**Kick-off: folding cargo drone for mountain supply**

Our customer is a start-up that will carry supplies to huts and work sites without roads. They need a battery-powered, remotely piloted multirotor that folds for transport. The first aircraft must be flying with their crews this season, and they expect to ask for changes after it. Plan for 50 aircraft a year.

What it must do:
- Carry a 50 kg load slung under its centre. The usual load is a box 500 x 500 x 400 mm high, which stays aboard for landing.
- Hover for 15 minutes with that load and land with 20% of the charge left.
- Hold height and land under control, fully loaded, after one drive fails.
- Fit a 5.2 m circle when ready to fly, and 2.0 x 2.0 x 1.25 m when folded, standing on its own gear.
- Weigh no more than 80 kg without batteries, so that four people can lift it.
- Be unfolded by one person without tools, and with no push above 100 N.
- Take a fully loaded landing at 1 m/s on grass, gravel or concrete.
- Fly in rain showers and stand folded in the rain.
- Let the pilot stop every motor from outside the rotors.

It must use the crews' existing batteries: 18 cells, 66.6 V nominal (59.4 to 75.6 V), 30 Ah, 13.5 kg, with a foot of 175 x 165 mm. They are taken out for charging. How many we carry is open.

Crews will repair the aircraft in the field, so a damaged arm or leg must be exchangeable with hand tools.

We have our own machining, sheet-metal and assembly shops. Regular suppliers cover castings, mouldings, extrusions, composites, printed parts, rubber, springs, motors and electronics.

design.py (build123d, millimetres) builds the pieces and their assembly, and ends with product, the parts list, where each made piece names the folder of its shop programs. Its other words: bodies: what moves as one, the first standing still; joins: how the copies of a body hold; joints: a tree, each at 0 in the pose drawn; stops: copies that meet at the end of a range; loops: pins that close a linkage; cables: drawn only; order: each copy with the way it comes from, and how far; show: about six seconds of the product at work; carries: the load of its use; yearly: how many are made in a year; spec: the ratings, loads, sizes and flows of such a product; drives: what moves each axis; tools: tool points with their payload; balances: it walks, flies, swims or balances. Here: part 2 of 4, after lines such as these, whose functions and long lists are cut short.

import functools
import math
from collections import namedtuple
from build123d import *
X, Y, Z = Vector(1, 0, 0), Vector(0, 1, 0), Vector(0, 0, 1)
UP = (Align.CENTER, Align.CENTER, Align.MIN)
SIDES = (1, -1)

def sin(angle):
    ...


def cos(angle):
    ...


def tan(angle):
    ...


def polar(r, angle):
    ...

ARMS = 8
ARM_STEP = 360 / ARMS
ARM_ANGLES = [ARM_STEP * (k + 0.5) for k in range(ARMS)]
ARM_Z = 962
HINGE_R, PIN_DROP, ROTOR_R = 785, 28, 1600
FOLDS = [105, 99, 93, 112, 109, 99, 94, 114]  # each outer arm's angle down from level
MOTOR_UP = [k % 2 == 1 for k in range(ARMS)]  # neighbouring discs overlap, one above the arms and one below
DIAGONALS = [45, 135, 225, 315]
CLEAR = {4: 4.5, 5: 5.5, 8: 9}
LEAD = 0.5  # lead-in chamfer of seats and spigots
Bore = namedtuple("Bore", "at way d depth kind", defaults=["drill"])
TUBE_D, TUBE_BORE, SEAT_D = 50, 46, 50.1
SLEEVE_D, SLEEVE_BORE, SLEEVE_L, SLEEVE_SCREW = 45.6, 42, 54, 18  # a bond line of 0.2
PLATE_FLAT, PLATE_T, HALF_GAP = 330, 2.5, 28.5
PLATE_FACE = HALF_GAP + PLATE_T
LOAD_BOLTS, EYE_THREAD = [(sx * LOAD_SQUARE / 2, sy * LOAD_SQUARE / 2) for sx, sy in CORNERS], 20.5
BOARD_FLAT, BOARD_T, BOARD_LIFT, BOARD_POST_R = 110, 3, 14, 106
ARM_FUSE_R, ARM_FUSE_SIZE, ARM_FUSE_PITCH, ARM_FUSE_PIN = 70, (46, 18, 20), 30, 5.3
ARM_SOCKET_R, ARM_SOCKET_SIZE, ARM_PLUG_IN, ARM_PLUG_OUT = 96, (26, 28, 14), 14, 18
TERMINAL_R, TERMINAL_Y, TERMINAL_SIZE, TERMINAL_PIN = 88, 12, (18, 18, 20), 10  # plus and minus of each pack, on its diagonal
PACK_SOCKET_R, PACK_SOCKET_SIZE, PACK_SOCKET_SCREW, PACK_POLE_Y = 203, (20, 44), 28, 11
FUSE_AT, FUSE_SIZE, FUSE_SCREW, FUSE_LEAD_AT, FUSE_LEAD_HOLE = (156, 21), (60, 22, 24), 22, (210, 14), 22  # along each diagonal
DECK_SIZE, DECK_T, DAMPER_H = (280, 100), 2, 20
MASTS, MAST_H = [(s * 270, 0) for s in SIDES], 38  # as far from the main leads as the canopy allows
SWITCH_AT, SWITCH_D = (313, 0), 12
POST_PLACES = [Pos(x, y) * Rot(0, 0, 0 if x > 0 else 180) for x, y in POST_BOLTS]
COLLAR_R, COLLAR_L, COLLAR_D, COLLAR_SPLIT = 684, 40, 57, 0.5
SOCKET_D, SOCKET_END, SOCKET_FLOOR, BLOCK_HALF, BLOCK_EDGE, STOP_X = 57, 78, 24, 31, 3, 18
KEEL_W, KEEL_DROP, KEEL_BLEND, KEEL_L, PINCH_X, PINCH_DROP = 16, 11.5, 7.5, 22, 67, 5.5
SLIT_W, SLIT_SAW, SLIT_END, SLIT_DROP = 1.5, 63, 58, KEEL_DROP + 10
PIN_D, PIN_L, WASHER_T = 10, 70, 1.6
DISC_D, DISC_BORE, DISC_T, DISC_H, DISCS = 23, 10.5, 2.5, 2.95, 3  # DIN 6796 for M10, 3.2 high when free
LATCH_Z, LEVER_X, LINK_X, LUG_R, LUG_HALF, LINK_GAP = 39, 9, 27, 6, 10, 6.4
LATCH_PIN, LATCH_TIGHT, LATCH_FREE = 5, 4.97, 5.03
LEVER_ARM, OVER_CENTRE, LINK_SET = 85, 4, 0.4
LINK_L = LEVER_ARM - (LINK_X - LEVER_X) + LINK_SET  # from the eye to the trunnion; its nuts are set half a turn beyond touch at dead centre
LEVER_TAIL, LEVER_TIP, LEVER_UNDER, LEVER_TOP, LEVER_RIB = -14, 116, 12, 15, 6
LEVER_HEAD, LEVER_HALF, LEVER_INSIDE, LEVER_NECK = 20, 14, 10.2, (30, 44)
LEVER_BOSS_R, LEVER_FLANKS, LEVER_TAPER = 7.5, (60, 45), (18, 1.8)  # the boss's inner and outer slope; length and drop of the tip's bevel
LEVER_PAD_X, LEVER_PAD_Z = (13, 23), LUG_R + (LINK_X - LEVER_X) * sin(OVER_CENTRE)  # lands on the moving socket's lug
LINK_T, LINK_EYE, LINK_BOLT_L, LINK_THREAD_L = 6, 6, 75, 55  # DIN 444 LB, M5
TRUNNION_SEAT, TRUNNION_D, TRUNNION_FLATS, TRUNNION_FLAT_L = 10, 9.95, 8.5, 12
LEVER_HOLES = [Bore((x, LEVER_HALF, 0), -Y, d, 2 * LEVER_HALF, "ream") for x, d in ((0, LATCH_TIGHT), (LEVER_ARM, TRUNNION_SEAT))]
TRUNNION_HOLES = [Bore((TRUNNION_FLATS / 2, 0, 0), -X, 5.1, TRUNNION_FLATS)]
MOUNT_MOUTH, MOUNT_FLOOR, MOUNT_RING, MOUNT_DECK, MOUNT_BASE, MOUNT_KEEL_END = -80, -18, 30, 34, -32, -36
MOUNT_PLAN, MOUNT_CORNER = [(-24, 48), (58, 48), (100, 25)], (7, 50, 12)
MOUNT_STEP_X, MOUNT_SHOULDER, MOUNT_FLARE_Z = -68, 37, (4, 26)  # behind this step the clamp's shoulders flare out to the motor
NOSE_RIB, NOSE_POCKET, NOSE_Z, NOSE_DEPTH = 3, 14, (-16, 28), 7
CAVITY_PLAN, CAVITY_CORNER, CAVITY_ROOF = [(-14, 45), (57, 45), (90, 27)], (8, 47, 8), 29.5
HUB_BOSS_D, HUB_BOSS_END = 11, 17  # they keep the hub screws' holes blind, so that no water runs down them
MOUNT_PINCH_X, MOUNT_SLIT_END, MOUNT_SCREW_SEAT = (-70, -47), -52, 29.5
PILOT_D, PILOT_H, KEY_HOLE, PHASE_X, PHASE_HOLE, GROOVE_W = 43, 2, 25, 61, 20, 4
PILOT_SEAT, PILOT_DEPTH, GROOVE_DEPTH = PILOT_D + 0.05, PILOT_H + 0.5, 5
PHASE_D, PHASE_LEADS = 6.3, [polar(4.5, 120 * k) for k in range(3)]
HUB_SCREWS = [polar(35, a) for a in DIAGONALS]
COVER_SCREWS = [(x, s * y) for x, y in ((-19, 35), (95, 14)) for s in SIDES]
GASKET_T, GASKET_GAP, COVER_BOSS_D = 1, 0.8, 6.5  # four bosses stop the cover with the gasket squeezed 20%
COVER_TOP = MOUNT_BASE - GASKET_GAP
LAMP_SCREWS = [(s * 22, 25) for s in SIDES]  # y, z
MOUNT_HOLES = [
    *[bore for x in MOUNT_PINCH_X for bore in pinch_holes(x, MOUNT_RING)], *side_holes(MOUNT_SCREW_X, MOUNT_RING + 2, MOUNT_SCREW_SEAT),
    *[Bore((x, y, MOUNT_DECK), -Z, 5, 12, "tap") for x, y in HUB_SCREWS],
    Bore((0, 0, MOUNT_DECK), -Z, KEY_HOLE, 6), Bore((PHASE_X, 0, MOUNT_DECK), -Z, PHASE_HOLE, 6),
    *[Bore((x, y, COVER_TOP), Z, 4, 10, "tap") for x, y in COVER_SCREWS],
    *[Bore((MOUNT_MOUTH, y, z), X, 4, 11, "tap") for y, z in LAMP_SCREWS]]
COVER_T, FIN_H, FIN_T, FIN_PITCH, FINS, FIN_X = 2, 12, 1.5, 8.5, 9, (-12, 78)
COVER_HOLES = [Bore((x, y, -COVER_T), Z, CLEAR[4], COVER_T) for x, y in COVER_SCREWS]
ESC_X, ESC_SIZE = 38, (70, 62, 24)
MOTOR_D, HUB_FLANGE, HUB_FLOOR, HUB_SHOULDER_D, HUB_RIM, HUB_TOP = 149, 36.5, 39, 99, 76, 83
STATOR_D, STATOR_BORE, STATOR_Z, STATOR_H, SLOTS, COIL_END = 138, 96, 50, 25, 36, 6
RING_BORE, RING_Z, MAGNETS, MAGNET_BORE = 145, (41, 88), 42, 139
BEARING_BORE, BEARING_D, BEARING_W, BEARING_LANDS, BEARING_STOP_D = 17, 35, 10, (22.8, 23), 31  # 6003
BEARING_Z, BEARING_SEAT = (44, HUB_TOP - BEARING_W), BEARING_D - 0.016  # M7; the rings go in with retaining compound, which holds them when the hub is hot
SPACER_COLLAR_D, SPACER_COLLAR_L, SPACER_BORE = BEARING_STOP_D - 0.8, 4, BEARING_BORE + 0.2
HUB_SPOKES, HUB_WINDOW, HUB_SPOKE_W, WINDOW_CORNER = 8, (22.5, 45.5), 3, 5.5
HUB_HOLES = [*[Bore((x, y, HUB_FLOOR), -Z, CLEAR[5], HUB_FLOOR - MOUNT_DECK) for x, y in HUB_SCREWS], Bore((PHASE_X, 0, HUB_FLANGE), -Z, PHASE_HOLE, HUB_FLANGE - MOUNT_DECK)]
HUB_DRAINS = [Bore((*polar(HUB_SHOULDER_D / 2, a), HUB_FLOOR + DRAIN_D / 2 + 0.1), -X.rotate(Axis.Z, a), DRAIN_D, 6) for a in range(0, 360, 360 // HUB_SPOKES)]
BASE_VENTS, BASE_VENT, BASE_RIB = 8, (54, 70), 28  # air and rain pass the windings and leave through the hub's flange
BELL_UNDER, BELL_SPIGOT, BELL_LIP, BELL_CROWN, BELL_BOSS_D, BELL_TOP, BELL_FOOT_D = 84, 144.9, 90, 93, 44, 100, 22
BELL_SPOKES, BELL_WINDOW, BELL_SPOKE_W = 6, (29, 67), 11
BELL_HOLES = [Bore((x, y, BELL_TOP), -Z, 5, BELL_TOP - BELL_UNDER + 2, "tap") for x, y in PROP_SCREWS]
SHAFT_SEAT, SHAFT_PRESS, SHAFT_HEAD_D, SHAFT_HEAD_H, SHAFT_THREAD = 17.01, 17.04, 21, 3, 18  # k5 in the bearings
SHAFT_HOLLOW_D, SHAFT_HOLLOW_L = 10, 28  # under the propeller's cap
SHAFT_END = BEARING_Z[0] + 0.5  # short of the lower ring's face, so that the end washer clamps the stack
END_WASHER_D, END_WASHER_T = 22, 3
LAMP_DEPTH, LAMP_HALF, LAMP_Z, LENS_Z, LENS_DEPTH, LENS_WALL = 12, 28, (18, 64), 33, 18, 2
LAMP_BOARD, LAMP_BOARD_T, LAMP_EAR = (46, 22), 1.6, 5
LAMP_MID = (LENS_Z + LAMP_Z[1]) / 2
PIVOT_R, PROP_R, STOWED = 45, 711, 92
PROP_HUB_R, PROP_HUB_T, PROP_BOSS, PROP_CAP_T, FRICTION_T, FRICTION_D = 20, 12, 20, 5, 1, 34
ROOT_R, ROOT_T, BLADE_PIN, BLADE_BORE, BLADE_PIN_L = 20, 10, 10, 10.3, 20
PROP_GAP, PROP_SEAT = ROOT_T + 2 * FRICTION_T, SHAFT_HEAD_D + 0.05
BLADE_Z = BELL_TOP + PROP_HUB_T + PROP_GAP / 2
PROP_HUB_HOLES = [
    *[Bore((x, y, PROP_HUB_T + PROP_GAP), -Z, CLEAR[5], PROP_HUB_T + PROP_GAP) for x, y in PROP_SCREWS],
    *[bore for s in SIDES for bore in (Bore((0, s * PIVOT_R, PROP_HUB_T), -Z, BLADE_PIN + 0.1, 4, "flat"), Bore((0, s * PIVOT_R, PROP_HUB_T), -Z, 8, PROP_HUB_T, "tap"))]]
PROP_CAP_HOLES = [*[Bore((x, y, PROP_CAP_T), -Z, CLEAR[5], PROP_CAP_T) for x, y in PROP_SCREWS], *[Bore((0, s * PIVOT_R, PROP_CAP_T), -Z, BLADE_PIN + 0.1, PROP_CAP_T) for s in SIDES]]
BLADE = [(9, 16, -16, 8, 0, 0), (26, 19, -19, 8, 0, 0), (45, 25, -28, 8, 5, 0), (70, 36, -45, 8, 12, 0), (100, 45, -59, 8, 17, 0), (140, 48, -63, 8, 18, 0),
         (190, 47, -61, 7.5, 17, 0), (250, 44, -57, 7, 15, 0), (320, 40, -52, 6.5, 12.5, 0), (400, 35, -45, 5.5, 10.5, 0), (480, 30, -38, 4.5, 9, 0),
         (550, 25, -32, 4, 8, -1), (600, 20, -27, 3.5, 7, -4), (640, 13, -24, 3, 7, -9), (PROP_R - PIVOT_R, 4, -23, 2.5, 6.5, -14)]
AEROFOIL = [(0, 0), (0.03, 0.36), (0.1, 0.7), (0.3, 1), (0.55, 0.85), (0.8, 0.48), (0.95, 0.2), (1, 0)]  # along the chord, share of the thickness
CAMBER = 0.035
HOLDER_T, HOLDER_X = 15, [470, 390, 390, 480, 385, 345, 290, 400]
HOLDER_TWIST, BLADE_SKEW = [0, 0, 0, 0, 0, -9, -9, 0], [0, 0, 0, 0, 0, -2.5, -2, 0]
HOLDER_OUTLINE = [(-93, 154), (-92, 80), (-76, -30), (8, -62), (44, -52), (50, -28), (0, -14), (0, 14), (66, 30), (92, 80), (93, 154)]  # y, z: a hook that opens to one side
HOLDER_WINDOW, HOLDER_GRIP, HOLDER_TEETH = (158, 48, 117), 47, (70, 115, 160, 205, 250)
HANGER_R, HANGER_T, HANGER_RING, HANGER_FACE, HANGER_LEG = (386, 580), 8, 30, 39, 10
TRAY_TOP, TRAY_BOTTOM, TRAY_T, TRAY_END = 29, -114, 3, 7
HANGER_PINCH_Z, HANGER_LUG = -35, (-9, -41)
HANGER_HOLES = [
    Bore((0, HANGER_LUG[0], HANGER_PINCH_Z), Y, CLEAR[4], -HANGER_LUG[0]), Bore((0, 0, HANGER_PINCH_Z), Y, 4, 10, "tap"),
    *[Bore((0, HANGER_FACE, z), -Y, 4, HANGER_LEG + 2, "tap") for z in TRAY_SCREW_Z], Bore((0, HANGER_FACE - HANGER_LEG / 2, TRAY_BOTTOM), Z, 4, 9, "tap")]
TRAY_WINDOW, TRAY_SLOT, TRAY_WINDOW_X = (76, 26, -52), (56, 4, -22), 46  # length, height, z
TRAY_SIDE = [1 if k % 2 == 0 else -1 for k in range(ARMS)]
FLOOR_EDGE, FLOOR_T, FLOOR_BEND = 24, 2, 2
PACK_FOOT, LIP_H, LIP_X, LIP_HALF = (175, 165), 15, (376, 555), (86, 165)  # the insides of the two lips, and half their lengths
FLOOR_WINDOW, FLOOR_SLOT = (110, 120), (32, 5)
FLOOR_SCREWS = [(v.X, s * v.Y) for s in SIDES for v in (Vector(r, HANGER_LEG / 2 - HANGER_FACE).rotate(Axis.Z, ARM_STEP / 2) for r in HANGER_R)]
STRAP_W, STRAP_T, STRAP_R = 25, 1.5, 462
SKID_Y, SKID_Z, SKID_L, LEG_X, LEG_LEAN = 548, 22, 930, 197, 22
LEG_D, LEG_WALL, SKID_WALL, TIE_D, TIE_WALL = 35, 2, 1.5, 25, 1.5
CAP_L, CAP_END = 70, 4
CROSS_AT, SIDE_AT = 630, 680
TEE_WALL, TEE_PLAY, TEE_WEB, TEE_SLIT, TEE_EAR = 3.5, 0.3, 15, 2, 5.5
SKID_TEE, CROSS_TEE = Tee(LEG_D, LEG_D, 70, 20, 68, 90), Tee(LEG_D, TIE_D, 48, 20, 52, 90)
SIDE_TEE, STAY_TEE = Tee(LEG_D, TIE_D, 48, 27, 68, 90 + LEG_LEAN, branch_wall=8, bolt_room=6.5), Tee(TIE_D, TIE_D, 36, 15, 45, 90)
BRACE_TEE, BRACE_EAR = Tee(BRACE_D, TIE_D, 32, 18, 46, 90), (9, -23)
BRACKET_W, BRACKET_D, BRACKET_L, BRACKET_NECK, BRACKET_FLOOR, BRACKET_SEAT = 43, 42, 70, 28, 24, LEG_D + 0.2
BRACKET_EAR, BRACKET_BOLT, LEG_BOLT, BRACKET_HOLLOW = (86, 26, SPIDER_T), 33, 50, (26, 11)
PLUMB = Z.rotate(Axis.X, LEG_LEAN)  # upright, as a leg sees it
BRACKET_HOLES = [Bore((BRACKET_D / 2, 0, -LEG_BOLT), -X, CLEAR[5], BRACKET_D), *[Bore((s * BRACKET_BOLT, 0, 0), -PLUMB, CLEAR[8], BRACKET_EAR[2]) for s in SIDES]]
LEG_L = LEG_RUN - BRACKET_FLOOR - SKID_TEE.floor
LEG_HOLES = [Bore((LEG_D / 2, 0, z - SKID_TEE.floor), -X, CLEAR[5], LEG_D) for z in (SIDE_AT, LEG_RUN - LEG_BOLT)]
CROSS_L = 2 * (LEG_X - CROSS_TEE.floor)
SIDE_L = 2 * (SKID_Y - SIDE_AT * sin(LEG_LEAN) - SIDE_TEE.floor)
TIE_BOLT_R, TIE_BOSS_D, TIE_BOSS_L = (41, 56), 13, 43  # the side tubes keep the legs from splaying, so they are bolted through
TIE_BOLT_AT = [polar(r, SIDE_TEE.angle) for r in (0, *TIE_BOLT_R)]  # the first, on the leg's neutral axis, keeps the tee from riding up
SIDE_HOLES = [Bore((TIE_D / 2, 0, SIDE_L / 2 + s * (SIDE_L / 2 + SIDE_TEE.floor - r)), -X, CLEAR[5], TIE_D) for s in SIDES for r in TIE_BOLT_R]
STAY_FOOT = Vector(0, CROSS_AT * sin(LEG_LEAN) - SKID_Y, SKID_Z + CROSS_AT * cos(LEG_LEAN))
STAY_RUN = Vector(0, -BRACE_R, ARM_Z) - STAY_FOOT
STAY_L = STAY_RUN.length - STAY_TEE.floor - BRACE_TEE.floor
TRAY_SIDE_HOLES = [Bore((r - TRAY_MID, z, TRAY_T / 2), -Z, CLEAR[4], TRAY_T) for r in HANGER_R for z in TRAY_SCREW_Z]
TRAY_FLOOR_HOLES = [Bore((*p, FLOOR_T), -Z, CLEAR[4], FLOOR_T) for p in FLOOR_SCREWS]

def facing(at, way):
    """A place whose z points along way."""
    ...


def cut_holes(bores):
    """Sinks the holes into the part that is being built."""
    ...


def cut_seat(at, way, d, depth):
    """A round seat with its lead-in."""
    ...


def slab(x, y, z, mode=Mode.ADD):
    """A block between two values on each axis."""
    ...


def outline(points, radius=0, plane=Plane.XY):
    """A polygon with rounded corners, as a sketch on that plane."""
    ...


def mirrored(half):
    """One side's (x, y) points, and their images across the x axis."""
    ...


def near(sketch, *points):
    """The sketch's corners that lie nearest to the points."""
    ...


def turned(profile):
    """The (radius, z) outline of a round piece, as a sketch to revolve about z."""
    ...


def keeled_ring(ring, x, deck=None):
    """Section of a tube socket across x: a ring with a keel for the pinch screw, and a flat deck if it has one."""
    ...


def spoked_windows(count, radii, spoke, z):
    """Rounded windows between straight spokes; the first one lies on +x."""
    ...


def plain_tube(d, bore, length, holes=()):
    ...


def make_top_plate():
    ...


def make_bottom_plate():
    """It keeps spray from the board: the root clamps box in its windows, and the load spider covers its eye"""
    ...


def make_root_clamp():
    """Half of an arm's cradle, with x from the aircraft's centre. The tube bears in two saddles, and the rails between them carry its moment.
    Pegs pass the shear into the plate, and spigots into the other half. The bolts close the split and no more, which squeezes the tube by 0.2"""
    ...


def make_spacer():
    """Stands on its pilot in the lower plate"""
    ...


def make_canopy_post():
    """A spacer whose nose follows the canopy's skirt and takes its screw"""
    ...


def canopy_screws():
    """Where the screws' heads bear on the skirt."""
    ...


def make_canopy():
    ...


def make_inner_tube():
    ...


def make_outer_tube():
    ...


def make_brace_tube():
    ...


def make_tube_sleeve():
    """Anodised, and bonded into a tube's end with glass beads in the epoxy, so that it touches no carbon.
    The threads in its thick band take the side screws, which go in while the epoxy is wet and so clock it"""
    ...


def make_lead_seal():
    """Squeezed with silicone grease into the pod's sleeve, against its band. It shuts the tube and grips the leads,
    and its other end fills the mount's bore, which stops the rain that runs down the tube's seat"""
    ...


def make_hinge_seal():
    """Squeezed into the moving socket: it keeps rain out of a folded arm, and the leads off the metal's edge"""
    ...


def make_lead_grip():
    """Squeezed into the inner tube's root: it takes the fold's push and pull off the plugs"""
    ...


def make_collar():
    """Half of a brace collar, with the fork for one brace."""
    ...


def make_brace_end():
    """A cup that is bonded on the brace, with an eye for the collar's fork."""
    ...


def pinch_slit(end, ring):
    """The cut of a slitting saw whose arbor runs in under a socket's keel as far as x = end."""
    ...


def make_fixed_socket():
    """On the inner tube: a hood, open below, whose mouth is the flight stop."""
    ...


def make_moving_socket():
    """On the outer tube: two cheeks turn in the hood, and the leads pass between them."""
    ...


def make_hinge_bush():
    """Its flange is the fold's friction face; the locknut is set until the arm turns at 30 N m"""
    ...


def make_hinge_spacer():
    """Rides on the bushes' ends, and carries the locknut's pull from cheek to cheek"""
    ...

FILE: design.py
def make_latch_lever():
    """Its origin is the pivot on the hood; the link's pin lies on +x."""
    with BuildPart() as lever:
        with BuildSketch(Plane.XY.offset(LEVER_UNDER)) as plan:
            half = [(LEVER_TAIL, LEVER_HEAD), (LEVER_NECK[0], LEVER_HEAD), (LEVER_NECK[1], LEVER_HALF), (LEVER_TIP, LEVER_HALF)]
            add(outline(mirrored(half)))
            fillet(near(plan, *mirrored(half[2:3])), 12)
            fillet(near(plan, *mirrored([half[0], half[1], half[3]])), 3)
        extrude(amount=LEVER_TOP - LEVER_UNDER)
        with BuildSketch(Plane.XZ) as rib:
            (inner, outer), slope = LEVER_FLANKS, LEVER_FLANKS[0]
            pivot = [(LUG_R * sin(slope), -LUG_R * cos(slope)), (LUG_R / sin(slope) + LEVER_RIB / tan(slope), LEVER_RIB)]
            throat = [(LEVER_ARM - LEVER_BOSS_R / sin(inner) - LEVER_RIB / tan(inner), LEVER_RIB), (LEVER_ARM - LEVER_BOSS_R * sin(inner), -LEVER_BOSS_R * cos(inner))]
            chin = [(LEVER_ARM + LEVER_BOSS_R * sin(outer), -LEVER_BOSS_R * cos(outer)), (LEVER_ARM + LEVER_BOSS_R / sin(outer) + LEVER_UNDER / tan(outer), LEVER_UNDER)]
            Polygon((-LUG_R, LEVER_TOP), (-LUG_R, 0), *pivot, *throat, *chin, (LEVER_TIP - 4, LEVER_UNDER), (LEVER_TIP - 4, LEVER_TOP), align=None)
            Circle(LUG_R)
            with Locations((LEVER_ARM, 0)):
                Circle(LEVER_BOSS_R)
            fillet(near(rib, pivot[1], throat[0], chin[1]), 5.5)
        extrude(amount=LEVER_HALF, both=True)
        slab((LEVER_TAIL, LEVER_TIP), (-LEVER_INSIDE, LEVER_INSIDE), (-LEVER_UNDER, LEVER_PAD_Z), Mode.SUBTRACT)
        with BuildSketch(Plane.XY.offset(LEVER_UNDER)):
            for x, side in zip(LEVER_PAD_X, (Align.MAX, Align.MIN)):
                with Locations((x, 0)):
                    RectangleRounded(LEVER_TIP, 2 * LEVER_INSIDE, 5.5, align=(side, Align.CENTER))
        extrude(amount=LEVER_PAD_Z - LEVER_UNDER, mode=Mode.SUBTRACT)
        bevel = [(LEVER_TIP - LEVER_TAPER[0], LEVER_TOP), (LEVER_TIP, LEVER_TOP - LEVER_TAPER[1]), (LEVER_TIP, LEVER_TOP)]
        extrude(outline(bevel, plane=Plane.XZ), LEVER_HALF, both=True, mode=Mode.SUBTRACT)
        cut_holes(LEVER_HOLES)
    return lever.part


def make_latch_link():
    """A DIN 444 eye bolt; its shank points along z."""
    with BuildPart() as link:
        Cylinder(LINK_EYE, LINK_T, rotation=(90, 0, 0))
        Cylinder(5 / 2, LINK_BOLT_L, align=UP)
        chamfer(link.edges().sort_by(Axis.Z)[-1], LEAD)
        Cylinder(LATCH_FREE / 2, LINK_T, rotation=(90, 0, 0), mode=Mode.SUBTRACT)
    return link.part


def make_latch_trunnion():
    """Turns in the lever's boss. The link passes through it along x, and a nut on each flat sets the link's length"""
    with BuildPart() as trunnion:
        Cylinder(TRUNNION_D / 2, 2 * LEVER_HALF)
        chamfer(trunnion.edges().filter_by(GeomType.CIRCLE), LEAD)
        for s in SIDES:
            slab((s * TRUNNION_FLATS / 2, s * TRUNNION_D), (-TRUNNION_D, TRUNNION_D), (-TRUNNION_FLAT_L / 2, TRUNNION_FLAT_L / 2), Mode.SUBTRACT)
        cut_holes(TRUNNION_HOLES)
    return trunnion.part


# ================================================================ Motor pod
def pod_plan(half, radii, z=0):
    """Outline of the mount's body or cavity, each corner with its own radius."""
    with BuildSketch(Plane.XY.offset(z)) as plan:
        add(outline(mirrored(half)))
        for corner, radius in zip(half, radii):
            fillet(near(plan, *mirrored([corner])), radius)
    return plan.sketch


def make_motor_mount():
    """Clamps the tube, carries the motor on its deck and houses the speed controller."""
    with BuildPart() as mount:
        extrude(keeled_ring(MOUNT_RING, MOUNT_MOUTH, MOUNT_DECK), MOUNT_PLAN[0][0] - MOUNT_MOUTH)
        with BuildSketch(Plane.YZ.offset(MOUNT_STEP_X)) as shoulders:
            flank = [(MOUNT_RING, 0), (MOUNT_RING, MOUNT_FLARE_Z[0]), (MOUNT_SHOULDER, MOUNT_FLARE_Z[1]), (MOUNT_SHOULDER, MOUNT_DECK)]
            Polygon(*flank, *[(-y, z) for y, z in flank[::-1]], align=None)
            fillet(near(shoulders, *[(s * y, z) for y, z in flank[1:3] for s in SIDES]), 10)
            chamfer(near(shoulders, *[(s * MOUNT_SHOULDER, MOUNT_DECK) for s in SIDES]), BLOCK_EDGE)
        extrude(amount=MOUNT_PLAN[0][0] + MOUNT_CORNER[0] - MOUNT_STEP_X)
        slab((MOUNT_KEEL_END, 0), (-MOUNT_RING, MOUNT_RING), (-60, MOUNT_BASE), Mode.SUBTRACT)
        extrude(pod_plan(MOUNT_PLAN, MOUNT_CORNER, MOUNT_BASE), MOUNT_DECK - MOUNT_BASE)
        extrude(pod_plan(CAVITY_PLAN, CAVITY_CORNER, MOUNT_BASE), CAVITY_ROOF - MOUNT_BASE, mode=Mode.SUBTRACT)
        with Locations(*[(x, y, HUB_BOSS_END) for x, y in HUB_SCREWS if x > 0]):
            Cylinder(HUB_BOSS_D / 2, CAVITY_ROOF - HUB_BOSS_END, align=UP)
        with BuildSketch(Plane.YZ.offset(MOUNT_PLAN[2][0])):
            with Locations((0, sum(NOSE_Z) / 2)), GridLocations(NOSE_POCKET + NOSE_RIB, 0, 2, 1):
                RectangleRounded(NOSE_POCKET, NOSE_Z[1] - NOSE_Z[0], 5.5)
        extrude(amount=-NOSE_DEPTH, mode=Mode.SUBTRACT)
        with Locations(*[(x, y, COVER_TOP) for x, y in COVER_SCREWS]):
            Cylinder(COVER_BOSS_D / 2, GASKET_GAP, align=UP)
        cut_seat((MOUNT_MOUTH, 0, 0), X, SEAT_D, MOUNT_FLOOR - MOUNT_MOUTH)
        Cylinder(SLEEVE_BORE / 2, -2 * MOUNT_FLOOR, rotation=(0, 90, 0), mode=Mode.SUBTRACT)
        cut_seat((0, 0, MOUNT_DECK), -Z, PILOT_SEAT, PILOT_DEPTH)
        with BuildSketch(Plane.XY.offset(MOUNT_DECK)):  # the lamp's lead is bedded here in silicone
            Rectangle(-MOUNT_MOUTH, GROOVE_W, align=(Align.MAX, Align.CENTER))
        extrude(amount=-GROOVE_DEPTH, mode=Mode.SUBTRACT)
        extrude(pinch_slit(MOUNT_SLIT_END, MOUNT_RING), SLIT_W / 2, both=True, mode=Mode.SUBTRACT)
        cut_holes(MOUNT_HOLES)
    return mount.part


def make_pod_gasket():
    """Heat-conducting silicone of 3 W/m K: it seals the pod, and makes the mount's walls part of the controller's heat sink."""
    with BuildPart() as gasket:
        with BuildSketch():
            add(pod_plan(MOUNT_PLAN, MOUNT_CORNER))
            add(pod_plan(CAVITY_PLAN, CAVITY_CORNER), mode=Mode.SUBTRACT)
            with Locations(*COVER_SCREWS):
                Circle(COVER_BOSS_D / 2 + 0.2, mode=Mode.SUBTRACT)
        extrude(amount=GASKET_T)
    return gasket.part


def make_pod_cover():
    """The controller's heat sink: with the mount it sheds the 60 W of a hover at about 25 K."""
    with BuildPart() as cover:
        extrude(pod_plan(MOUNT_PLAN, MOUNT_CORNER), -COVER_T)
        with BuildSketch(Plane.XY.offset(-COVER_T)):
            with Locations((sum(FIN_X) / 2, 0)), GridLocations(0, FIN_PITCH, 1, FINS):
                Rectangle(FIN_X[1] - FIN_X[0], FIN_T)
        extrude(amount=-FIN_H)
        cut_holes(COVER_HOLES)
    return cover.part


def make_stator_blank():
    """The hub's turned form."""
    pilot, seat, stop, glued = PILOT_D / 2, BEARING_SEAT / 2, BEARING_STOP_D / 2, STATOR_BORE / 2 - 0.03
    foot = MOUNT_DECK - PILOT_H
    with BuildPart() as hub:
        revolve(turned([
            (seat + LEAD, foot), (pilot - LEAD, foot), (pilot, foot + LEAD), (pilot, MOUNT_DECK), (MOTOR_D / 2 - 1, MOUNT_DECK), (MOTOR_D / 2, MOUNT_DECK + 1),
            (MOTOR_D / 2, HUB_FLANGE), (HUB_SHOULDER_D / 2, HUB_FLANGE), (HUB_SHOULDER_D / 2, STATOR_Z), (glued, STATOR_Z), (glued, HUB_RIM - LEAD), (glued - LEAD, HUB_RIM),
            (pilot, HUB_RIM), (pilot, HUB_TOP), (seat + LEAD, HUB_TOP), (seat, HUB_TOP - LEAD), (seat, BEARING_Z[1]), (stop, BEARING_Z[1]),
            (stop, BEARING_Z[0] + BEARING_W), (seat, BEARING_Z[0] + BEARING_W), (seat, foot + LEAD)]), Axis.Z)
    return hub.part


def make_stator_hub():
    with BuildPart() as hub:
        add(make_stator_blank())
        extrude(spoked_windows(HUB_SPOKES, HUB_WINDOW, HUB_SPOKE_W, HUB_FLOOR), HUB_TOP, mode=Mode.SUBTRACT)
        extrude(spoked_windows(BASE_VENTS, BASE_VENT, BASE_RIB, MOUNT_DECK).rotate(Axis.Z, 180 / BASE_VENTS), HUB_FLANGE - MOUNT_DECK, mode=Mode.SUBTRACT)
        cut_holes(HUB_HOLES + HUB_DRAINS)
    return hub.part


def make_bell():
    bore, boss, spigot = BEARING_BORE / 2, BELL_BOSS_D / 2, BELL_SPIGOT / 2
    with BuildPart() as bell:
        revolve(turned([
            (bore, HUB_TOP), (BELL_FOOT_D / 2, HUB_TOP), (BELL_FOOT_D / 2, BELL_UNDER), (spigot - LEAD, BELL_UNDER), (spigot, BELL_UNDER + LEAD), (spigot, RING_Z[1]),
            (MOTOR_D / 2, RING_Z[1]), (MOTOR_D / 2, BELL_LIP - 1), (MOTOR_D / 2 - 1, BELL_LIP), (boss, BELL_CROWN), (boss, BELL_TOP),
            (bore + LEAD, BELL_TOP), (bore, BELL_TOP - LEAD)]), Axis.Z)
        extrude(spoked_windows(BELL_SPOKES, BELL_WINDOW, BELL_SPOKE_W, HUB_TOP), BELL_TOP, mode=Mode.SUBTRACT)
        cut_holes(BELL_HOLES)
    return bell.part


def make_motor_shaft():
    """Pressed into the bell; its head is the propeller hub's pilot"""
    r, press, head, top = SHAFT_SEAT / 2, SHAFT_PRESS / 2, SHAFT_HEAD_D / 2, BELL_TOP + SHAFT_HEAD_H
    with BuildPart() as shaft:
        revolve(turned([(0, SHAFT_END), (r - LEAD, SHAFT_END), (r, SHAFT_END + LEAD), (r, BELL_UNDER), (press, BELL_UNDER + 1), (press, BELL_TOP),
                        (head, BELL_TOP), (head, top - LEAD), (head - LEAD, top), (0, top)]), Axis.Z)
        cut_holes([Bore((0, 0, SHAFT_END), Z, 8, SHAFT_THREAD, "tap"), Bore((0, 0, top), -Z, SHAFT_HOLLOW_D, SHAFT_HOLLOW_L)])
    return shaft.part


def make_bearing_spacer():
    """As long as the hub's land between the outer rings; its collar centres it there until the shaft is in"""
    bore, r, collar, half = SPACER_BORE / 2, END_WASHER_D / 2, SPACER_COLLAR_D / 2, (BEARING_Z[1] - BEARING_Z[0] - BEARING_W) / 2
    upper = [(collar, SPACER_COLLAR_L / 2), (r, SPACER_COLLAR_L / 2), (r, half), (bore + LEAD, half), (bore, half - LEAD)]
    with BuildPart() as spacer:
        revolve(turned(mirrored(upper)), Axis.Z)
    return spacer.part


def make_end_washer():
    return plain_tube(END_WASHER_D, 8.4, END_WASHER_T)


def lamp_face(inset, x):
    """Outline of the lens across x."""
    low, high = LENS_Z + inset, LAMP_Z[1] - inset
    return outline([(LAMP_HALF - inset, low), (LAMP_HALF - inset, high), (inset - LAMP_HALF, high), (inset - LAMP_HALF, low)], 3, Plane.YZ.offset(x))


def make_lamp_housing():
    """Saddles the tube in front of the motor; its origin lies on the mount's mouth."""
    with BuildPart() as housing:
        extrude(lamp_face(0, 0), -LAMP_DEPTH)
        with BuildSketch(Plane.YZ):
            with Locations((0, LAMP_Z[0])):
                RectangleRounded(2 * LAMP_HALF, LAMP_MID - LAMP_Z[0], 3, align=(Align.CENTER, Align.MIN))
        extrude(amount=-LAMP_EAR)
        slab((-LAMP_DEPTH, 0), (-8, 8), (LAMP_Z[0], LAMP_MID))
        Cylinder(TUBE_D / 2 + 0.5, 2 * LAMP_DEPTH, rotation=(0, 90, 0), mode=Mode.SUBTRACT)
        for depth, margin in ((LAMP_BOARD_T, 0.4), (LAMP_DEPTH - 2, -2)):
            w, h = (size / 2 + margin for size in LAMP_BOARD)
            slab((-LAMP_DEPTH, depth - LAMP_DEPTH), (-w, w), (LAMP_MID - h, LAMP_MID + h), Mode.SUBTRACT)
        slab((2 - LAMP_DEPTH, 0), (-GROOVE_W / 2, GROOVE_W / 2), (MOUNT_DECK - GROOVE_DEPTH, MOUNT_DECK), Mode.SUBTRACT)
        slab((2 - LAMP_DEPTH, -2), (-GROOVE_W / 2, GROOVE_W / 2), (MOUNT_DECK, LAMP_MID), Mode.SUBTRACT)
        cut_holes([Bore((0, y, z), -X, CLEAR[4], LAMP_EAR) for y, z in LAMP_SCREWS])
    return housing.part


def make_lamp_lens():
    """Bonded on the housing; its rim keeps the board in."""
    front = -LAMP_DEPTH - LENS_DEPTH
    with BuildPart() as lens:
        loft([lamp_face(0, -LAMP_DEPTH), lamp_face(4, front)])
        fillet(lens.edges().group_by(Axis.X)[0], 2.5)
        loft([lamp_face(LENS_WALL + 4, -LAMP_DEPTH), lamp_face(LENS_WALL + 4, front + LENS_WALL)], mode=Mode.SUBTRACT)
    return lens.part


def make_lamp_board():
    with BuildPart() as board:
        Box(*LAMP_BOARD, LAMP_BOARD_T, align=UP)
    return board.part


# ================================================================ Propeller
def make_prop_hub():
    with BuildPart() as hub:
        with BuildSketch():
            SlotCenterToCenter(2 * PIVOT_R, 2 * PROP_HUB_R, rotation=90)
        extrude(amount=PROP_HUB_T)
        slab((-PROP_HUB_R, PROP_HUB_R), (-PROP_BOSS, PROP_BOSS), (PROP_HUB_T, PROP_HUB_T + PROP_GAP))
        cut_seat((0, 0, 0), Z, PROP_SEAT, PROP_HUB_T + PROP_GAP)
        cut_holes(PROP_HUB_HOLES)
    return hub.part


def make_prop_cap():
    with BuildPart() as cap:
        with BuildSketch():
            SlotCenterToCenter(2 * PIVOT_R, 2 * PROP_HUB_R, rotation=90)
        extrude(amount=PROP_CAP_T)
        cut_holes(PROP_CAP_HOLES)
    return cap.part


def make_friction_washer():
    return plain_tube(FRICTION_D, BLADE_BORE, FRICTION_T)


def blade_skin(row, side):
    """The upper (1) or lower (-1) curve of a blade section, from the leading edge back."""
    x, lead, trail, thick, pitch, droop = row
    chord, points = lead - trail, []
    for along, share in AEROFOIL:
        y = lead - along * chord
        camber = 4 * along * (1 - along) * CAMBER * chord * min(pitch / 10, 1)
        points.append((x, y, droop + y * tan(pitch) + camber + side * share * thick / 2))
    return Edge.make_spline(points, parameters=[math.acos(1 - 2 * along) for along, _ in AEROFOIL])


def blade_root():
    """The boss that turns between the friction washers, drafted both ways."""
    r, bore, half = ROOT_R, BLADE_BORE / 2, ROOT_T / 2
    with BuildPart() as root:
        revolve(turned([(bore, -half), (r - half * tan(2), -half), (r, 0), (r - half * tan(2), half), (bore, half)]), Axis.Z)
    return root.part


@functools.cache
def make_blade_ccw():
    """A catalogue blade; it spans along +x from its pivot and lifts along +z."""
    with BuildPart() as blade:
        add(Solid.make_loft([Wire([blade_skin(row, side) for side in SIDES]) for row in BLADE]))
        add(blade_root())
    return blade.part


def make_blade_cw():
    with BuildPart() as blade:
        add(mirror(make_blade_ccw(), Plane.XZ, mode=Mode.PRIVATE))
    return blade.part


def make_blade_holder():
    """Firm closed-cell EVA of 45 Shore C: the toothed hook grips the tube, and the window takes both blades."""
    with BuildPart() as holder:
        with BuildSketch() as plan:
            add(outline(HOLDER_OUTLINE, 7))
            Circle(HOLDER_GRIP / 2, mode=Mode.SUBTRACT)
            with Locations(*[polar(HOLDER_GRIP / 2 + 1, a) for a in HOLDER_TEETH]):
                Circle(4, mode=Mode.SUBTRACT)
            with Locations((0, HOLDER_WINDOW[2])):
                RectangleRounded(*HOLDER_WINDOW[:2], 5, mode=Mode.SUBTRACT)
        extrude(amount=HOLDER_T)
    return holder.part


# ================================================================ Battery trays
def make_tray_hanger():
    """Clamps on an inner arm; its leg carries a tray's side and floor."""
    inner = HANGER_FACE - HANGER_LEG
    with BuildPart() as hanger:
        with BuildSketch(Plane.YZ) as section:
            Circle(HANGER_RING)
            Polygon((0, HANGER_RING), (HANGER_LUG[0], 0), HANGER_LUG, (inner - 12, HANGER_LUG[1]), (inner, HANGER_LUG[1] - 16), (inner, TRAY_BOTTOM),
                    (HANGER_FACE, TRAY_BOTTOM), (HANGER_FACE, HANGER_RING), align=None)
            fillet(near(section, (HANGER_LUG[0], 1 - HANGER_RING)), 1.5)
            Circle(SEAT_D / 2, mode=Mode.SUBTRACT)
            Rectangle(SLIT_W, -HANGER_LUG[1], align=(Align.CENTER, Align.MAX), mode=Mode.SUBTRACT)
        extrude(amount=HANGER_T / 2, both=True)
        cut_holes(HANGER_HOLES)
    return hanger.part


def make_tray_side():
    with BuildPart() as side:
        with BuildSketch():
            with Locations((0, TRAY_BOTTOM)):
                RectangleRounded(HANGER_R[1] - HANGER_R[0] + 2 * TRAY_END, TRAY_TOP - TRAY_BOTTOM, 2, align=(Align.CENTER, Align.MIN))
            for length, height, z in (TRAY_WINDOW, TRAY_SLOT):
                with Locations(*[(s * TRAY_WINDOW_X, z) for s in SIDES]):
                    RectangleRounded(length, height, min(height / 2 - 0.1, 4), mode=Mode.SUBTRACT)
        extrude(amount=TRAY_T / 2, both=True)
        cut_holes(TRAY_SIDE_HOLES)
    return side.part


def tray_floor_plan():
    """The floor between its two bends, with x on the bisector of two arms; the pack's strap passes through the slots."""
    inner, outer = [Vector(r, -FLOOR_EDGE).rotate(Axis.Z, ARM_STEP / 2) for r in (HANGER_R[0] - 14, HANGER_R[1] + 10)]
    start, end, middle = LIP_X[0] + FLOOR_BEND, LIP_X[1] - FLOOR_BEND, sum(LIP_X) / 2
    corners = [(inner.X, FLOOR_SCREWS[0][1] - 8), (inner.X, inner.Y), (outer.X, outer.Y), (outer.X, FLOOR_SCREWS[1][1] - 8)]
    with BuildSketch() as plan:
        add(outline(mirrored([(start, LIP_HALF[0] + 12), *corners, (end, LIP_HALF[1] + 8)])))
        fillet(near(plan, *mirrored(corners[:3])), 4)
        with Locations((middle, 0)):
            RectangleRounded(*FLOOR_WINDOW, 15, mode=Mode.SUBTRACT)
            with GridLocations(0, PACK_FOOT[1] + 2 * FLOOR_SLOT[1], 1, 2):
                SlotOverall(*FLOOR_SLOT, mode=Mode.SUBTRACT)
    return plan.sketch


def make_tray_floor():
    """An 18-cell pack stands between its two lips, which stiffen it as well; the tray's sides stop the pack's inner corners."""
    with BuildPart() as floor:
        extrude(tray_floor_plan(), FLOOR_T)
        for x, half, way in zip(LIP_X, LIP_HALF, (-1, 1)):
            with BuildSketch(Plane.XZ):
                with Locations((x - way * FLOOR_BEND, FLOOR_T + FLOOR_BEND)):
                    quarter = (Align.MIN if way > 0 else Align.MAX, Align.MAX)
                    Circle(FLOOR_BEND + FLOOR_T)
                    Circle(FLOOR_BEND, mode=Mode.SUBTRACT)
                    Rectangle(LIP_H, LIP_H, align=quarter, mode=Mode.INTERSECT)
                with Locations((x + way * FLOOR_T / 2, FLOOR_T + FLOOR_BEND)):
                    Rectangle(FLOOR_T, LIP_H - FLOOR_T - FLOOR_BEND, align=(Align.CENTER, Align.MIN))
            extrude(amount=half, both=True)
        cut_holes(TRAY_FLOOR_HOLES)
    return floor.part


def make_strap(sag):
    """A slack hook-and-loop strap from one arm of a tray to the other."""
    wrap, span = TUBE_D / 2 + STRAP_T / 2 + 0.1, STRAP_R * math.radians(ARM_STEP) / 2
    over = TRAY_TOP + 3
    half = [*[(span + wrap * cos(a), wrap * sin(a)) for a in range(-150, 61, 30)], (span - 5, over - 3), (span - 22, over), (span - HANGER_FACE - 6, over + 1),
            (span * 0.55, over - sag * 0.45), (span * 0.3, over - sag * 0.85)]
    path = [*half, (0, over - sag), *[(-s, z) for s, z in half[::-1]]]
    sections = []
    for before, (s, z), after in zip([path[0], *path], path, [*path[1:], path[-1]]):
        turn = math.degrees(s / STRAP_R)
        ahead = Vector(0, after[0] - before[0], after[1] - before[1]).rotate(Axis.Z, turn)
        sections.append(Wire.make_rect(STRAP_W, STRAP_T, Plane((*polar(STRAP_R, turn), z), x_dir=X.rotate(Axis.Z, turn), z_dir=ahead)))
    with BuildPart() as strap:
        add(Solid.make_loft(sections))
    return strap.part

# ================================================================ Landing gear
def make_leg():
    """The legs are the gear's springs: each bends 35 mm under 3.2 kN, and the four take the loaded aircraft landing at 1.3 m/s."""
    return plain_tube(LEG_D, LEG_D - 2 * LEG_WALL, LEG_L, LEG_HOLES)


def make_skid():
    return plain_tube(LEG_D, LEG_D - 2 * SKID_WALL, SKID_L)


def make_cross_tube():
    return plain_tube(TIE_D, TIE_D - 2 * TIE_WALL, CROSS_L)


def make_side_tube():
    return plain_tube(TIE_D, TIE_D - 2 * TIE_WALL, SIDE_L, SIDE_HOLES)


def make_stay():
    return plain_tube(TIE_D, TIE_D - 2 * TIE_WALL, STAY_L)


def make_skid_cap():
    """Its origin lies on the skid's end."""
    r, bore = SKID_Z, LEG_D / 2 - 0.5
    with BuildPart() as cap:
        revolve(turned([(0, 0), (bore, 0), (bore, 1 - CAP_L), (bore + 1, -CAP_L), (r, -CAP_L), (r - 0.7, CAP_END), (0, CAP_END)]), Axis.Z)
        fillet(cap.edges().group_by(Axis.Z)[-1], 3)
    return cap.part


def tee_bolts(tee):
    """The two bolts in the corners between run and branch."""
    y, aside = tee.run / 2 + TEE_WALL + tee.bolt_room, tee.branch / 2 + tee.branch_wall + tee.bolt_room
    return [(y / tan(tee.angle) + s * aside / sin(tee.angle), y) for s in SIDES]


def tee_body(tee, bolts, play, through=None):
    """The run lies along x and the branch in the xy plane; through: the places of bolts across the tubes."""
    way = Vector(*polar(1, tee.angle))
    with BuildPart() as body:
        Cylinder(tee.run / 2 + TEE_WALL, tee.length, rotation=(0, 90, 0))
        with Locations(facing((0, 0, 0), way)):
            Cylinder(tee.branch / 2 + tee.branch_wall - 0.2, tee.reach, align=UP)
        with BuildSketch():
            for bolt in bolts:
                root = way * 0.6 * tee.reach if bolt[1] > 0 else Vector(bolt[0], 0)
                SlotCenterPoint((Vector(bolt) + root) / 2, bolt, 2 * TEE_EAR)
                SlotCenterPoint(Vector(bolt) * 0.6, bolt, 2 * TEE_EAR - 1)
        extrude(amount=TEE_WEB / 2, both=True)
        if through:
            with Locations(*through):
                Cylinder(TIE_BOSS_D / 2, TIE_BOSS_L)
                Cylinder(CLEAR[5] / 2, TIE_BOSS_L, mode=Mode.SUBTRACT)
        Cylinder((tee.run + play) / 2, 3 * tee.length, rotation=(0, 90, 0), mode=Mode.SUBTRACT)
        for s in SIDES:
            cut_seat((s * tee.length / 2, 0, 0), -s * X, tee.run + play, LEAD)
        cut_seat(way * tee.reach, -way, tee.branch + play, tee.reach - tee.floor)
        cut_holes([Bore((*bolt, TEE_WEB / 2), -Z, CLEAR[4], TEE_WEB) for bolt in bolts])
    return body.part


def slit_tee(tee, through=None):
    """One slit lets two bolts squeeze both tubes."""
    with BuildPart() as fitting:
        add(tee_body(tee, tee_bolts(tee), TEE_PLAY, through))
        slab((-tee.length, tee.length), (0, 2 * tee.reach), (-TEE_SLIT / 2, TEE_SLIT / 2), Mode.SUBTRACT)
    return fitting.part


def make_skid_tee():
    return slit_tee(SKID_TEE)


def make_cross_tee():
    return slit_tee(CROSS_TEE)


def make_side_tee():
    return slit_tee(SIDE_TEE, TIE_BOLT_AT)


def make_stay_tee():
    return slit_tee(STAY_TEE)


BRACE_CLAMP_BOLTS = [*tee_bolts(BRACE_TEE), *[(s * BRACE_EAR[0], BRACE_EAR[1]) for s in SIDES]]


def make_brace_clamp():
    """Half of the tee that joins a stay to a brace."""
    with BuildPart() as half:
        add(tee_body(BRACE_TEE, BRACE_CLAMP_BOLTS, play=0))
        split(bisect_by=Plane.XY.offset(TEE_SLIT / 2))
    return half.part


def make_leg_bracket():
    """z runs up the leg; the top face lies on the lower plate"""
    under_plate = Plane((0, 0, 0), x_dir=X, z_dir=PLUMB)
    with BuildPart() as bracket:
        with BuildSketch(Plane.XY.offset(-BRACKET_L)):
            Rectangle(BRACKET_W, BRACKET_W)
        extrude(amount=2 * BRACKET_L)
        split(bisect_by=under_plate, keep=Keep.BOTTOM)
        with BuildSketch(under_plate):
            Rectangle(*BRACKET_EAR[:2])
        extrude(amount=-BRACKET_EAR[2])
        with BuildSketch(Plane.XY.offset(-BRACKET_L)):
            Rectangle(BRACKET_W + 2, BRACKET_W + 2)
            Circle(BRACKET_D / 2, mode=Mode.SUBTRACT)
        extrude(amount=BRACKET_L - BRACKET_NECK, mode=Mode.SUBTRACT)
        cut_seat((0, 0, -BRACKET_L), Z, BRACKET_SEAT, BRACKET_L - BRACKET_FLOOR)
        cut_holes([*BRACKET_HOLES, Bore((0, 0, -BRACKET_FLOOR), Z, *BRACKET_HOLLOW)])
    return bracket.part


# ================================================================ Standard parts and bought units
def screw(d, length, head):
    """head: its (radius, z) outline from the bearing face up."""
    tip = 0.12 * d
    with BuildPart() as part:
        revolve(turned([(0, -length), (d / 2 - tip, -length), (d / 2, tip - length), (d / 2, 0), *head, (0, head[-1][1])]), Axis.Z)
        with BuildSketch(Plane.XY.offset(head[-1][1])):
            RegularPolygon(0.32 * d, 6, major_radius=False)
        extrude(amount=-0.5 * head[-1][1], mode=Mode.SUBTRACT)
    return part.part


@functools.cache
def cap_screw(d, length):
    """ISO 4762"""
    r = {4: 3.5, 5: 4.25, 8: 6.5}[d]
    return screw(d, length, [(r, 0), (r, 0.9 * d), (r - 0.1 * d, d)])


@functools.cache
def button_screw(d, length):
    """ISO 7380"""
    r, high = {4: 3.8, 5: 4.75, 8: 7}[d], 0.55 * d
    return screw(d, length, [(r, 0), (r, 0.15 * high), (0.9 * r, 0.4 * high), (0.42 * d, high)])


def shoulder_screw(length):
    """ISO 7379, with a 10 mm shoulder"""
    d, thread, thread_l, head_d, head_h = 10, 8, 13, 16, 7
    r = d / 2 - 0.01
    with BuildPart() as part:
        revolve(turned([(0, -length - thread_l), (thread / 2 - 0.6, -length - thread_l), (thread / 2, 0.6 - length - thread_l), (thread / 2, -length), (r, -length), (r, 0),
                        (head_d / 2, 0), (head_d / 2, head_h - 0.6), (head_d / 2 - 0.6, head_h), (0, head_h)]), Axis.Z)
        with BuildSketch(Plane.XY.offset(head_h)):
            RegularPolygon(d / 4, 6, major_radius=False)
        extrude(amount=-0.6 * head_h, mode=Mode.SUBTRACT)
    return part.part


def nut(d, flats, high, collar=0):
    with BuildPart() as part:
        with BuildSketch():
            RegularPolygon(flats / 2, 6, major_radius=False)
        extrude(amount=high)
        if collar:
            Cylinder(0.45 * flats, collar, align=UP)
        Cylinder(d / 2, 4 * high, mode=Mode.SUBTRACT)
    return part.part


@functools.cache
def locknut(d):
    """ISO 10511"""
    return nut(d, *{4: (7, 3.2, 5), 5: (8, 4.7, 6.2), 8: (13, 6.8, 9.2)}[d])


def make_hinge_washer():
    """DIN 6796, as it stands under load, rim down."""
    rise = DISC_H - DISC_T
    with BuildPart() as disc:
        revolve(turned([(DISC_BORE / 2, rise), (DISC_D / 2, 0), (DISC_D / 2, DISC_T), (DISC_BORE / 2, DISC_H)]), Axis.Z)
    return disc.part


def dowel(length):
    """ISO 2338"""
    with BuildPart() as pin:
        Cylinder(LATCH_PIN / 2, length, align=UP)
        chamfer(pin.edges().filter_by(GeomType.CIRCLE), LEAD)
    return pin.part


def make_eye_bolt():
    """DIN 580, M12, with its thread pointing to -z"""
    with BuildPart() as eye:
        Cylinder(15, 8, align=UP)
        with Locations((0, 0, 26)):
            Torus(21, 6, rotation=(90, 0, 0))
        Cylinder(6, EYE_THREAD, align=(Align.CENTER, Align.CENTER, Align.MAX))
    return eye.part


def make_stator():
    """A wound and varnished lamination stack"""
    with BuildPart() as stator:
        with BuildSketch(Plane.XY.offset(STATOR_Z)):
            Circle(STATOR_D / 2)
            Circle(STATOR_BORE / 2, mode=Mode.SUBTRACT)
            with PolarLocations(STATOR_D / 2, SLOTS, start_angle=180 / SLOTS):
                Rectangle(30, 2, mode=Mode.SUBTRACT)
        extrude(amount=STATOR_H)
        with BuildSketch(Plane.XY.offset(STATOR_Z - COIL_END)):
            with PolarLocations(STATOR_D / 2 - 9, SLOTS):
                Rectangle(13, 6.6)
        extrude(amount=STATOR_H + 2 * COIL_END)
    return stator.part


def make_magnet_ring():
    """A steel ring with its magnets bonded in."""
    with BuildPart() as ring:
        add(plain_tube(MOTOR_D, RING_BORE, RING_Z[1] - RING_Z[0]).moved(Pos(0, 0, RING_Z[0])))
        with BuildSketch(Plane.XY.offset(STATOR_Z)):
            with PolarLocations(MAGNET_BORE / 2, MAGNETS):
                Rectangle((RING_BORE - MAGNET_BORE) / 2 + 0.2, 8.5, align=(Align.MIN, Align.CENTER))
        extrude(amount=STATOR_H)
    return ring.part


def unit_case(size, corner=4):
    """The case of a potted or boxed unit"""
    with BuildPart() as case:
        with BuildSketch():
            RectangleRounded(*size[:2], corner)
        extrude(amount=size[2])
        chamfer(case.edges().group_by(Axis.Z)[-1], 1)
    return case.part


def make_pack_socket():
    """The flange lies on the lower plate, and the pack's keyed plug enters from below; the contacts lie deep in holes that no finger enters"""
    w, length = PACK_SOCKET_SIZE
    with BuildPart() as socket:
        with BuildSketch(Plane.XY.offset(-PLATE_T - 4)):
            RectangleRounded(w, length, 4)
        extrude(amount=26)
        with BuildSketch():
            RectangleRounded(w + 4, 2 * PACK_SOCKET_SCREW + 10, 5)
        extrude(amount=6)
        with BuildSketch(Plane.XY.offset(-PLATE_T - 4)) as mouth:
            Rectangle(w - 4, length - 4)
            chamfer(mouth.vertices().group_by(Axis.Y)[-1], 4)
        extrude(amount=4, mode=Mode.SUBTRACT)
        cut_holes([Bore((0, s * PACK_POLE_Y, -PLATE_T), Z, 10, 18) for s in SIDES])
        cut_holes([Bore((0, s * PACK_SOCKET_SCREW, 0), Z, 4, 6) for s in SIDES])
    return socket.part


def keyed_plug_face(x, inset):
    """Section of an arm's connector across x, on z = 0; the square side is plus."""
    w, low, high = ARM_SOCKET_SIZE[1] / 2 - inset, inset, ARM_SOCKET_SIZE[2] - inset
    return outline([(w, low), (w, high), (3 - w, high), (-w, high - 3), (-w, low + 3), (3 - w, low)], plane=Plane.YZ.offset(x))


def make_arm_socket():
    """On the board, with shrouded contacts; the barb on its top takes the plug's latch"""
    length, _, high = ARM_SOCKET_SIZE
    with BuildPart() as socket:
        extrude(keyed_plug_face(0, 0), length)
        extrude(keyed_plug_face(length - ARM_PLUG_IN, 1), ARM_PLUG_IN, mode=Mode.SUBTRACT)
        extrude(outline([(length - 6, high), (length - 2, high), (length - 6, high + 0.6)], plane=Plane.XZ), 3, both=True)
    return socket.part


def make_arm_plug():
    """On an arm's leads, with its latch; it passes through the tubes and the hinge"""
    mouth, _, high = ARM_SOCKET_SIZE
    latch = [(mouth + 8, high - 1), (mouth + 8, high + 2), (mouth - 10, high + 2), (mouth - 10, high + 0.1), (mouth - 6.1, high + 0.1), (mouth - 6.1, high + 0.8), (mouth + 5, high + 0.8), (mouth + 5, high - 1)]
    with BuildPart() as plug:
        extrude(keyed_plug_face(mouth - ARM_PLUG_IN, 0.98), ARM_PLUG_IN)
        extrude(keyed_plug_face(mouth, 0.5), ARM_PLUG_OUT)
        extrude(outline(latch, plane=Plane.XZ), 3, both=True)
    return plug.part


def make_lead_grommet():
    """Seals the three phase leads in their hole through mount and hub"""
    r, top = PHASE_HOLE / 2, HUB_FLANGE - CAVITY_ROOF
    with BuildPart() as grommet:
        revolve(turned([(0, -1.5), (r + 2, -1.5), (r + 2, 0), (r + 0.5, 0), (r + 0.5, top - 1), (r - 0.5, top), (0, top)]), Axis.Z)
        cut_holes([Bore((x, y, top), -Z, PHASE_D, 2 * top) for x, y in PHASE_LEADS])
    return grommet.part


def make_plate_grommet():
    """Lines the hole of a pack's pair of leads in the top plate"""
    r = FUSE_LEAD_HOLE / 2
    with BuildPart() as grommet:
        revolve(turned([(r - 2, -PLATE_T), (r - 0.5, -PLATE_T), (r + 0.2, 1 - PLATE_T), (r + 0.2, 0), (r + 2, 0), (r + 2, 1.5), (r - 2, 1.5)]), Axis.Z)
    return grommet.part


def make_pack_fuse():
    """A bolt-down fuse in its covered holder"""
    with BuildPart() as fuse:
        add(unit_case(FUSE_SIZE))
        cut_holes([Bore((s * FUSE_SCREW, 0, 0), Z, 4, 7) for s in SIDES])
    return fuse.part


def make_board_post():
    return nut(4, 8, BOARD_LIFT)


def make_damper():
    """A hollow silicone ball between two M4 inserts"""
    h = DAMPER_H
    with BuildPart() as damper:
        revolve(turned([(2, 0), (5.5, 0), (5.5, 2), (7.5, h / 3), (7.5, 2 * h / 3), (5.5, h - 2), (5.5, h), (2, h), (2, h - 6.5), (0, h - 6.5), (0, 6.5), (2, 6.5)]), Axis.Z)
    return damper.part


def make_receiver():
    """Satellite receiver and compass on its mast"""
    with BuildPart() as receiver:
        revolve(turned([(2, 0), (14, 0), (14, 4), (6, 6), (6, MAST_H - 18), (30, MAST_H - 16), (30, MAST_H - 6), (24, MAST_H), (0, MAST_H), (0, 10), (2, 10)]), Axis.Z)
    return receiver.part


def make_arming_switch():
    """Sealed panel switch; its button faces down"""
    with BuildPart() as switch:
        revolve(turned([(0, -4), (4, -4), (4, -2), (8, -2), (8, 0), (SWITCH_D / 2, 0), (SWITCH_D / 2, 22), (0, 22)]), Axis.Z)
    return switch.part


# ================================================================ Places
def latch_angles(fold):
    """Rise of the lever and of the link, from level, with the arm folded so far."""
    pivot = Vector(LEVER_X, LATCH_Z + PIN_DROP)
    lug = Vector(LINK_X, LATCH_Z + PIN_DROP).rotate(Axis.Z, -fold)
    gap = lug - pivot
    lever = math.atan2(gap.Y, gap.X) + math.acos((LEVER_ARM ** 2 + gap.length ** 2 - LINK_L ** 2) / (2 * LEVER_ARM * gap.length))
    link = pivot + LEVER_ARM * Vector(math.cos(lever), math.sin(lever)) - lug
    return math.degrees(lever), math.degrees(math.atan2(link.Y, link.X))


def swung(angle):
    """The turn of an outer arm about its pin."""
    return Pos(0, 0, -PIN_DROP) * Rot(0, angle, 0) * Pos(0, 0, PIN_DROP)


BODY = Pos(0, 0, ARM_Z)
ARM = [BODY * Rot(0, 0, a) for a in ARM_ANGLES]
BETWEEN = [BODY * Rot(0, 0, ARM_STEP * k) for k in range(ARMS)]
HINGE = [arm * Pos(HINGE_R) for arm in ARM]
OUTER = [hinge * swung(fold) for hinge, fold in zip(HINGE, FOLDS)]
LEVER = [hinge * Pos(LEVER_X, 0, LATCH_Z) * Rot(0, -latch_angles(fold)[0], 0) for hinge, fold in zip(HINGE, FOLDS)]
LINK = [outer * Pos(LINK_X, 0, LATCH_Z) * Rot(0, -fold - latch_angles(fold)[1], 0) for outer, fold in zip(OUTER, FOLDS)]
POD = [outer * Pos(ROTOR_R - HINGE_R) * Rot(0 if up else 180, 0, 0) for outer, up in zip(OUTER, MOTOR_UP)]
PIVOT = [[pod * Pos(0, s * PIVOT_R, BLADE_Z) * Rot(0, 0, s * (90 + STOWED) + skew) for s in SIDES] for pod, skew in zip(POD, BLADE_SKEW)]
HOLDER = [pod * Pos(HINGE_R - ROTOR_R + x) * Rot(twist, 0, 0) * Plane.YZ.location for pod, x, twist in zip(POD, HOLDER_X, HOLDER_TWIST)]
COLLAR = [arm * Pos(COLLAR_R) * Rot(turn, 0, 0) for arm in ARM for turn in (0, 180)]
HANGER = [arm * Pos(r) * Rot(0, 0, 0 if side > 0 else 180) for arm, side in zip(ARM, TRAY_SIDE) for r in HANGER_R]
TRAY = [BODY * Rot(0, 0, a) * Pos(0, 0, TRAY_BOTTOM - FLOOR_T) for a in DIAGONALS]
GEAR_SIDE = [Rot(0, 0, turn) for turn in (0, 180)]
GEAR = [side * Pos(0, -SKID_Y, SKID_Z) * Rot(-LEG_LEAN, 0, 0) for side in GEAR_SIDE]
LEG = [gear * Pos(s * LEG_X) for gear in GEAR for s in SIDES]
STAY = [side * Plane(STAY_FOOT, x_dir=X, z_dir=STAY_RUN).location for side in GEAR_SIDE]
UPRIGHT = Plane.XZ.location  # sets a tee's branch along z
TEES = {
    "Skid tee": (SKID_TEE, [leg * UPRIGHT for leg in LEG]),
    "Cross tee": (CROSS_TEE, [gear * Plane((s * LEG_X, 0, CROSS_AT), x_dir=Z, z_dir=-s * Y).location for gear in GEAR for s in SIDES]),
    "Side tee": (SIDE_TEE, [leg * Plane((0, 0, SIDE_AT), x_dir=-Z, z_dir=X).location for leg in LEG]),
    "Stay tee": (STAY_TEE, [stay * UPRIGHT for stay in STAY])}
BRACE_CLAMP = [stay * Pos(0, 0, STAY_RUN.length) * Rot(-90, 0, 0) for stay in STAY]
TEE_BOLT = [*[place * Pos(*bolt) for tee, places in TEES.values() for place in places for bolt in tee_bolts(tee)], *[place * Pos(*bolt) for place in BRACE_CLAMP for bolt in BRACE_CLAMP_BOLTS]]
ALONG, BACK, DOWN = Rot(0, 90, 0), Rot(0, -90, 0), Rot(180, 0, 0)  # z to +x, to -x, to -z


def pinch_screw_place(x, ring):
    return facing((x, KEEL_W / 2, -ring - PINCH_DROP), Y)


if __name__ == "__main__":
    # Each piece is built once, and its copies share it
    top_plate, bottom_plate, root_clamp, spacer, canopy_post = make_top_plate(), make_bottom_plate(), make_root_clamp(), make_spacer(), make_canopy_post()
    inner_tube, outer_tube, brace_tube, sleeve, collar, brace_end = make_inner_tube(), make_outer_tube(), make_brace_tube(), make_tube_sleeve(), make_collar(), make_brace_end()
    fixed_socket, moving_socket, bush, lever, link = make_fixed_socket(), make_moving_socket(), make_hinge_bush(), make_latch_lever(), make_latch_link()
    mount, gasket, cover, stator_hub, bell, shaft, end_washer = make_motor_mount(), make_pod_gasket(), make_pod_cover(), make_stator_hub(), make_bell(), make_motor_shaft(), make_end_washer()
    lamp_housing, lamp_lens, lamp_board, stator, magnet_ring = make_lamp_housing(), make_lamp_lens(), make_lamp_board(), make_stator(), make_magnet_ring()
    prop_hub, prop_cap, friction_washer, blade_ccw, blade_cw, holder = make_prop_hub(), make_prop_cap(), make_friction_washer(), make_blade_ccw(), make_blade_cw(), make_blade_holder()
    hanger, tray_side, tray_floor = make_tray_hanger(), make_tray_side(), make_tray_floor()
    leg, skid, cross_tube, side_tube, stay, skid_cap, leg_bracket = make_leg(), make_skid(), make_cross_tube(), make_side_tube(), make_stay(), make_skid_cap(), make_leg_bracket()
    skid_tee, cross_tee, side_tee, stay_tee, brace_clamp = make_skid_tee(), make_cross_tee(), make_side_tee(), make_stay_tee(), make_brace_clamp()
    pack_socket, arm_socket, arm_plug, board_post, damper, receiver = make_pack_socket(), make_arm_socket(), make_arm_plug(), make_board_post(), make_damper(), make_receiver()
    hinge_pin, blade_pin = shoulder_screw(PIN_L), shoulder_screw(BLADE_PIN_L)
    inner_ring, outer_ring = plain_tube(BEARING_LANDS[0], BEARING_BORE, BEARING_W), plain_tube(BEARING_D, BEARING_LANDS[1], BEARING_W)
    washer, blade_nut, lever_pin, link_pin = plain_tube(16, 8.4, WASHER_T), nut(8, 13, 4), dowel(2 * LEVER_HALF), dowel(2 * LUG_HALF)
    hinge_spacer, bearing_spacer, lead_seal, fuse, plate_grommet = make_hinge_spacer(), make_bearing_spacer(), make_lead_seal(), make_pack_fuse(), make_plate_grommet()
    hinge_seal, lead_grip, hinge_washer, trunnion, link_nut, arm_fuse = make_hinge_seal(), make_lead_grip(), make_hinge_washer(), make_latch_trunnion(), nut(5, 8, 2.7), unit_case(ARM_FUSE_SIZE)
    terminal, controller, regulator, grommet = unit_case(TERMINAL_SIZE), unit_case(ESC_SIZE), unit_case((56, 32, 16)), make_lead_grommet()

    assembly = Compound(children=[
        BODY * Pos(0, 0, -PLATE_FACE) * bottom_plate,  # Bottom plate-1
        BODY * Pos(0, 0, HALF_GAP) * top_plate,  # Top plate-1
        BODY * make_canopy(),  # Canopy-1
        *[BODY * place * canopy_post for place in POST_PLACES],  # Canopy post
        *[BODY * place * button_screw(4, 10) for place in canopy_screws()],  # Canopy screw
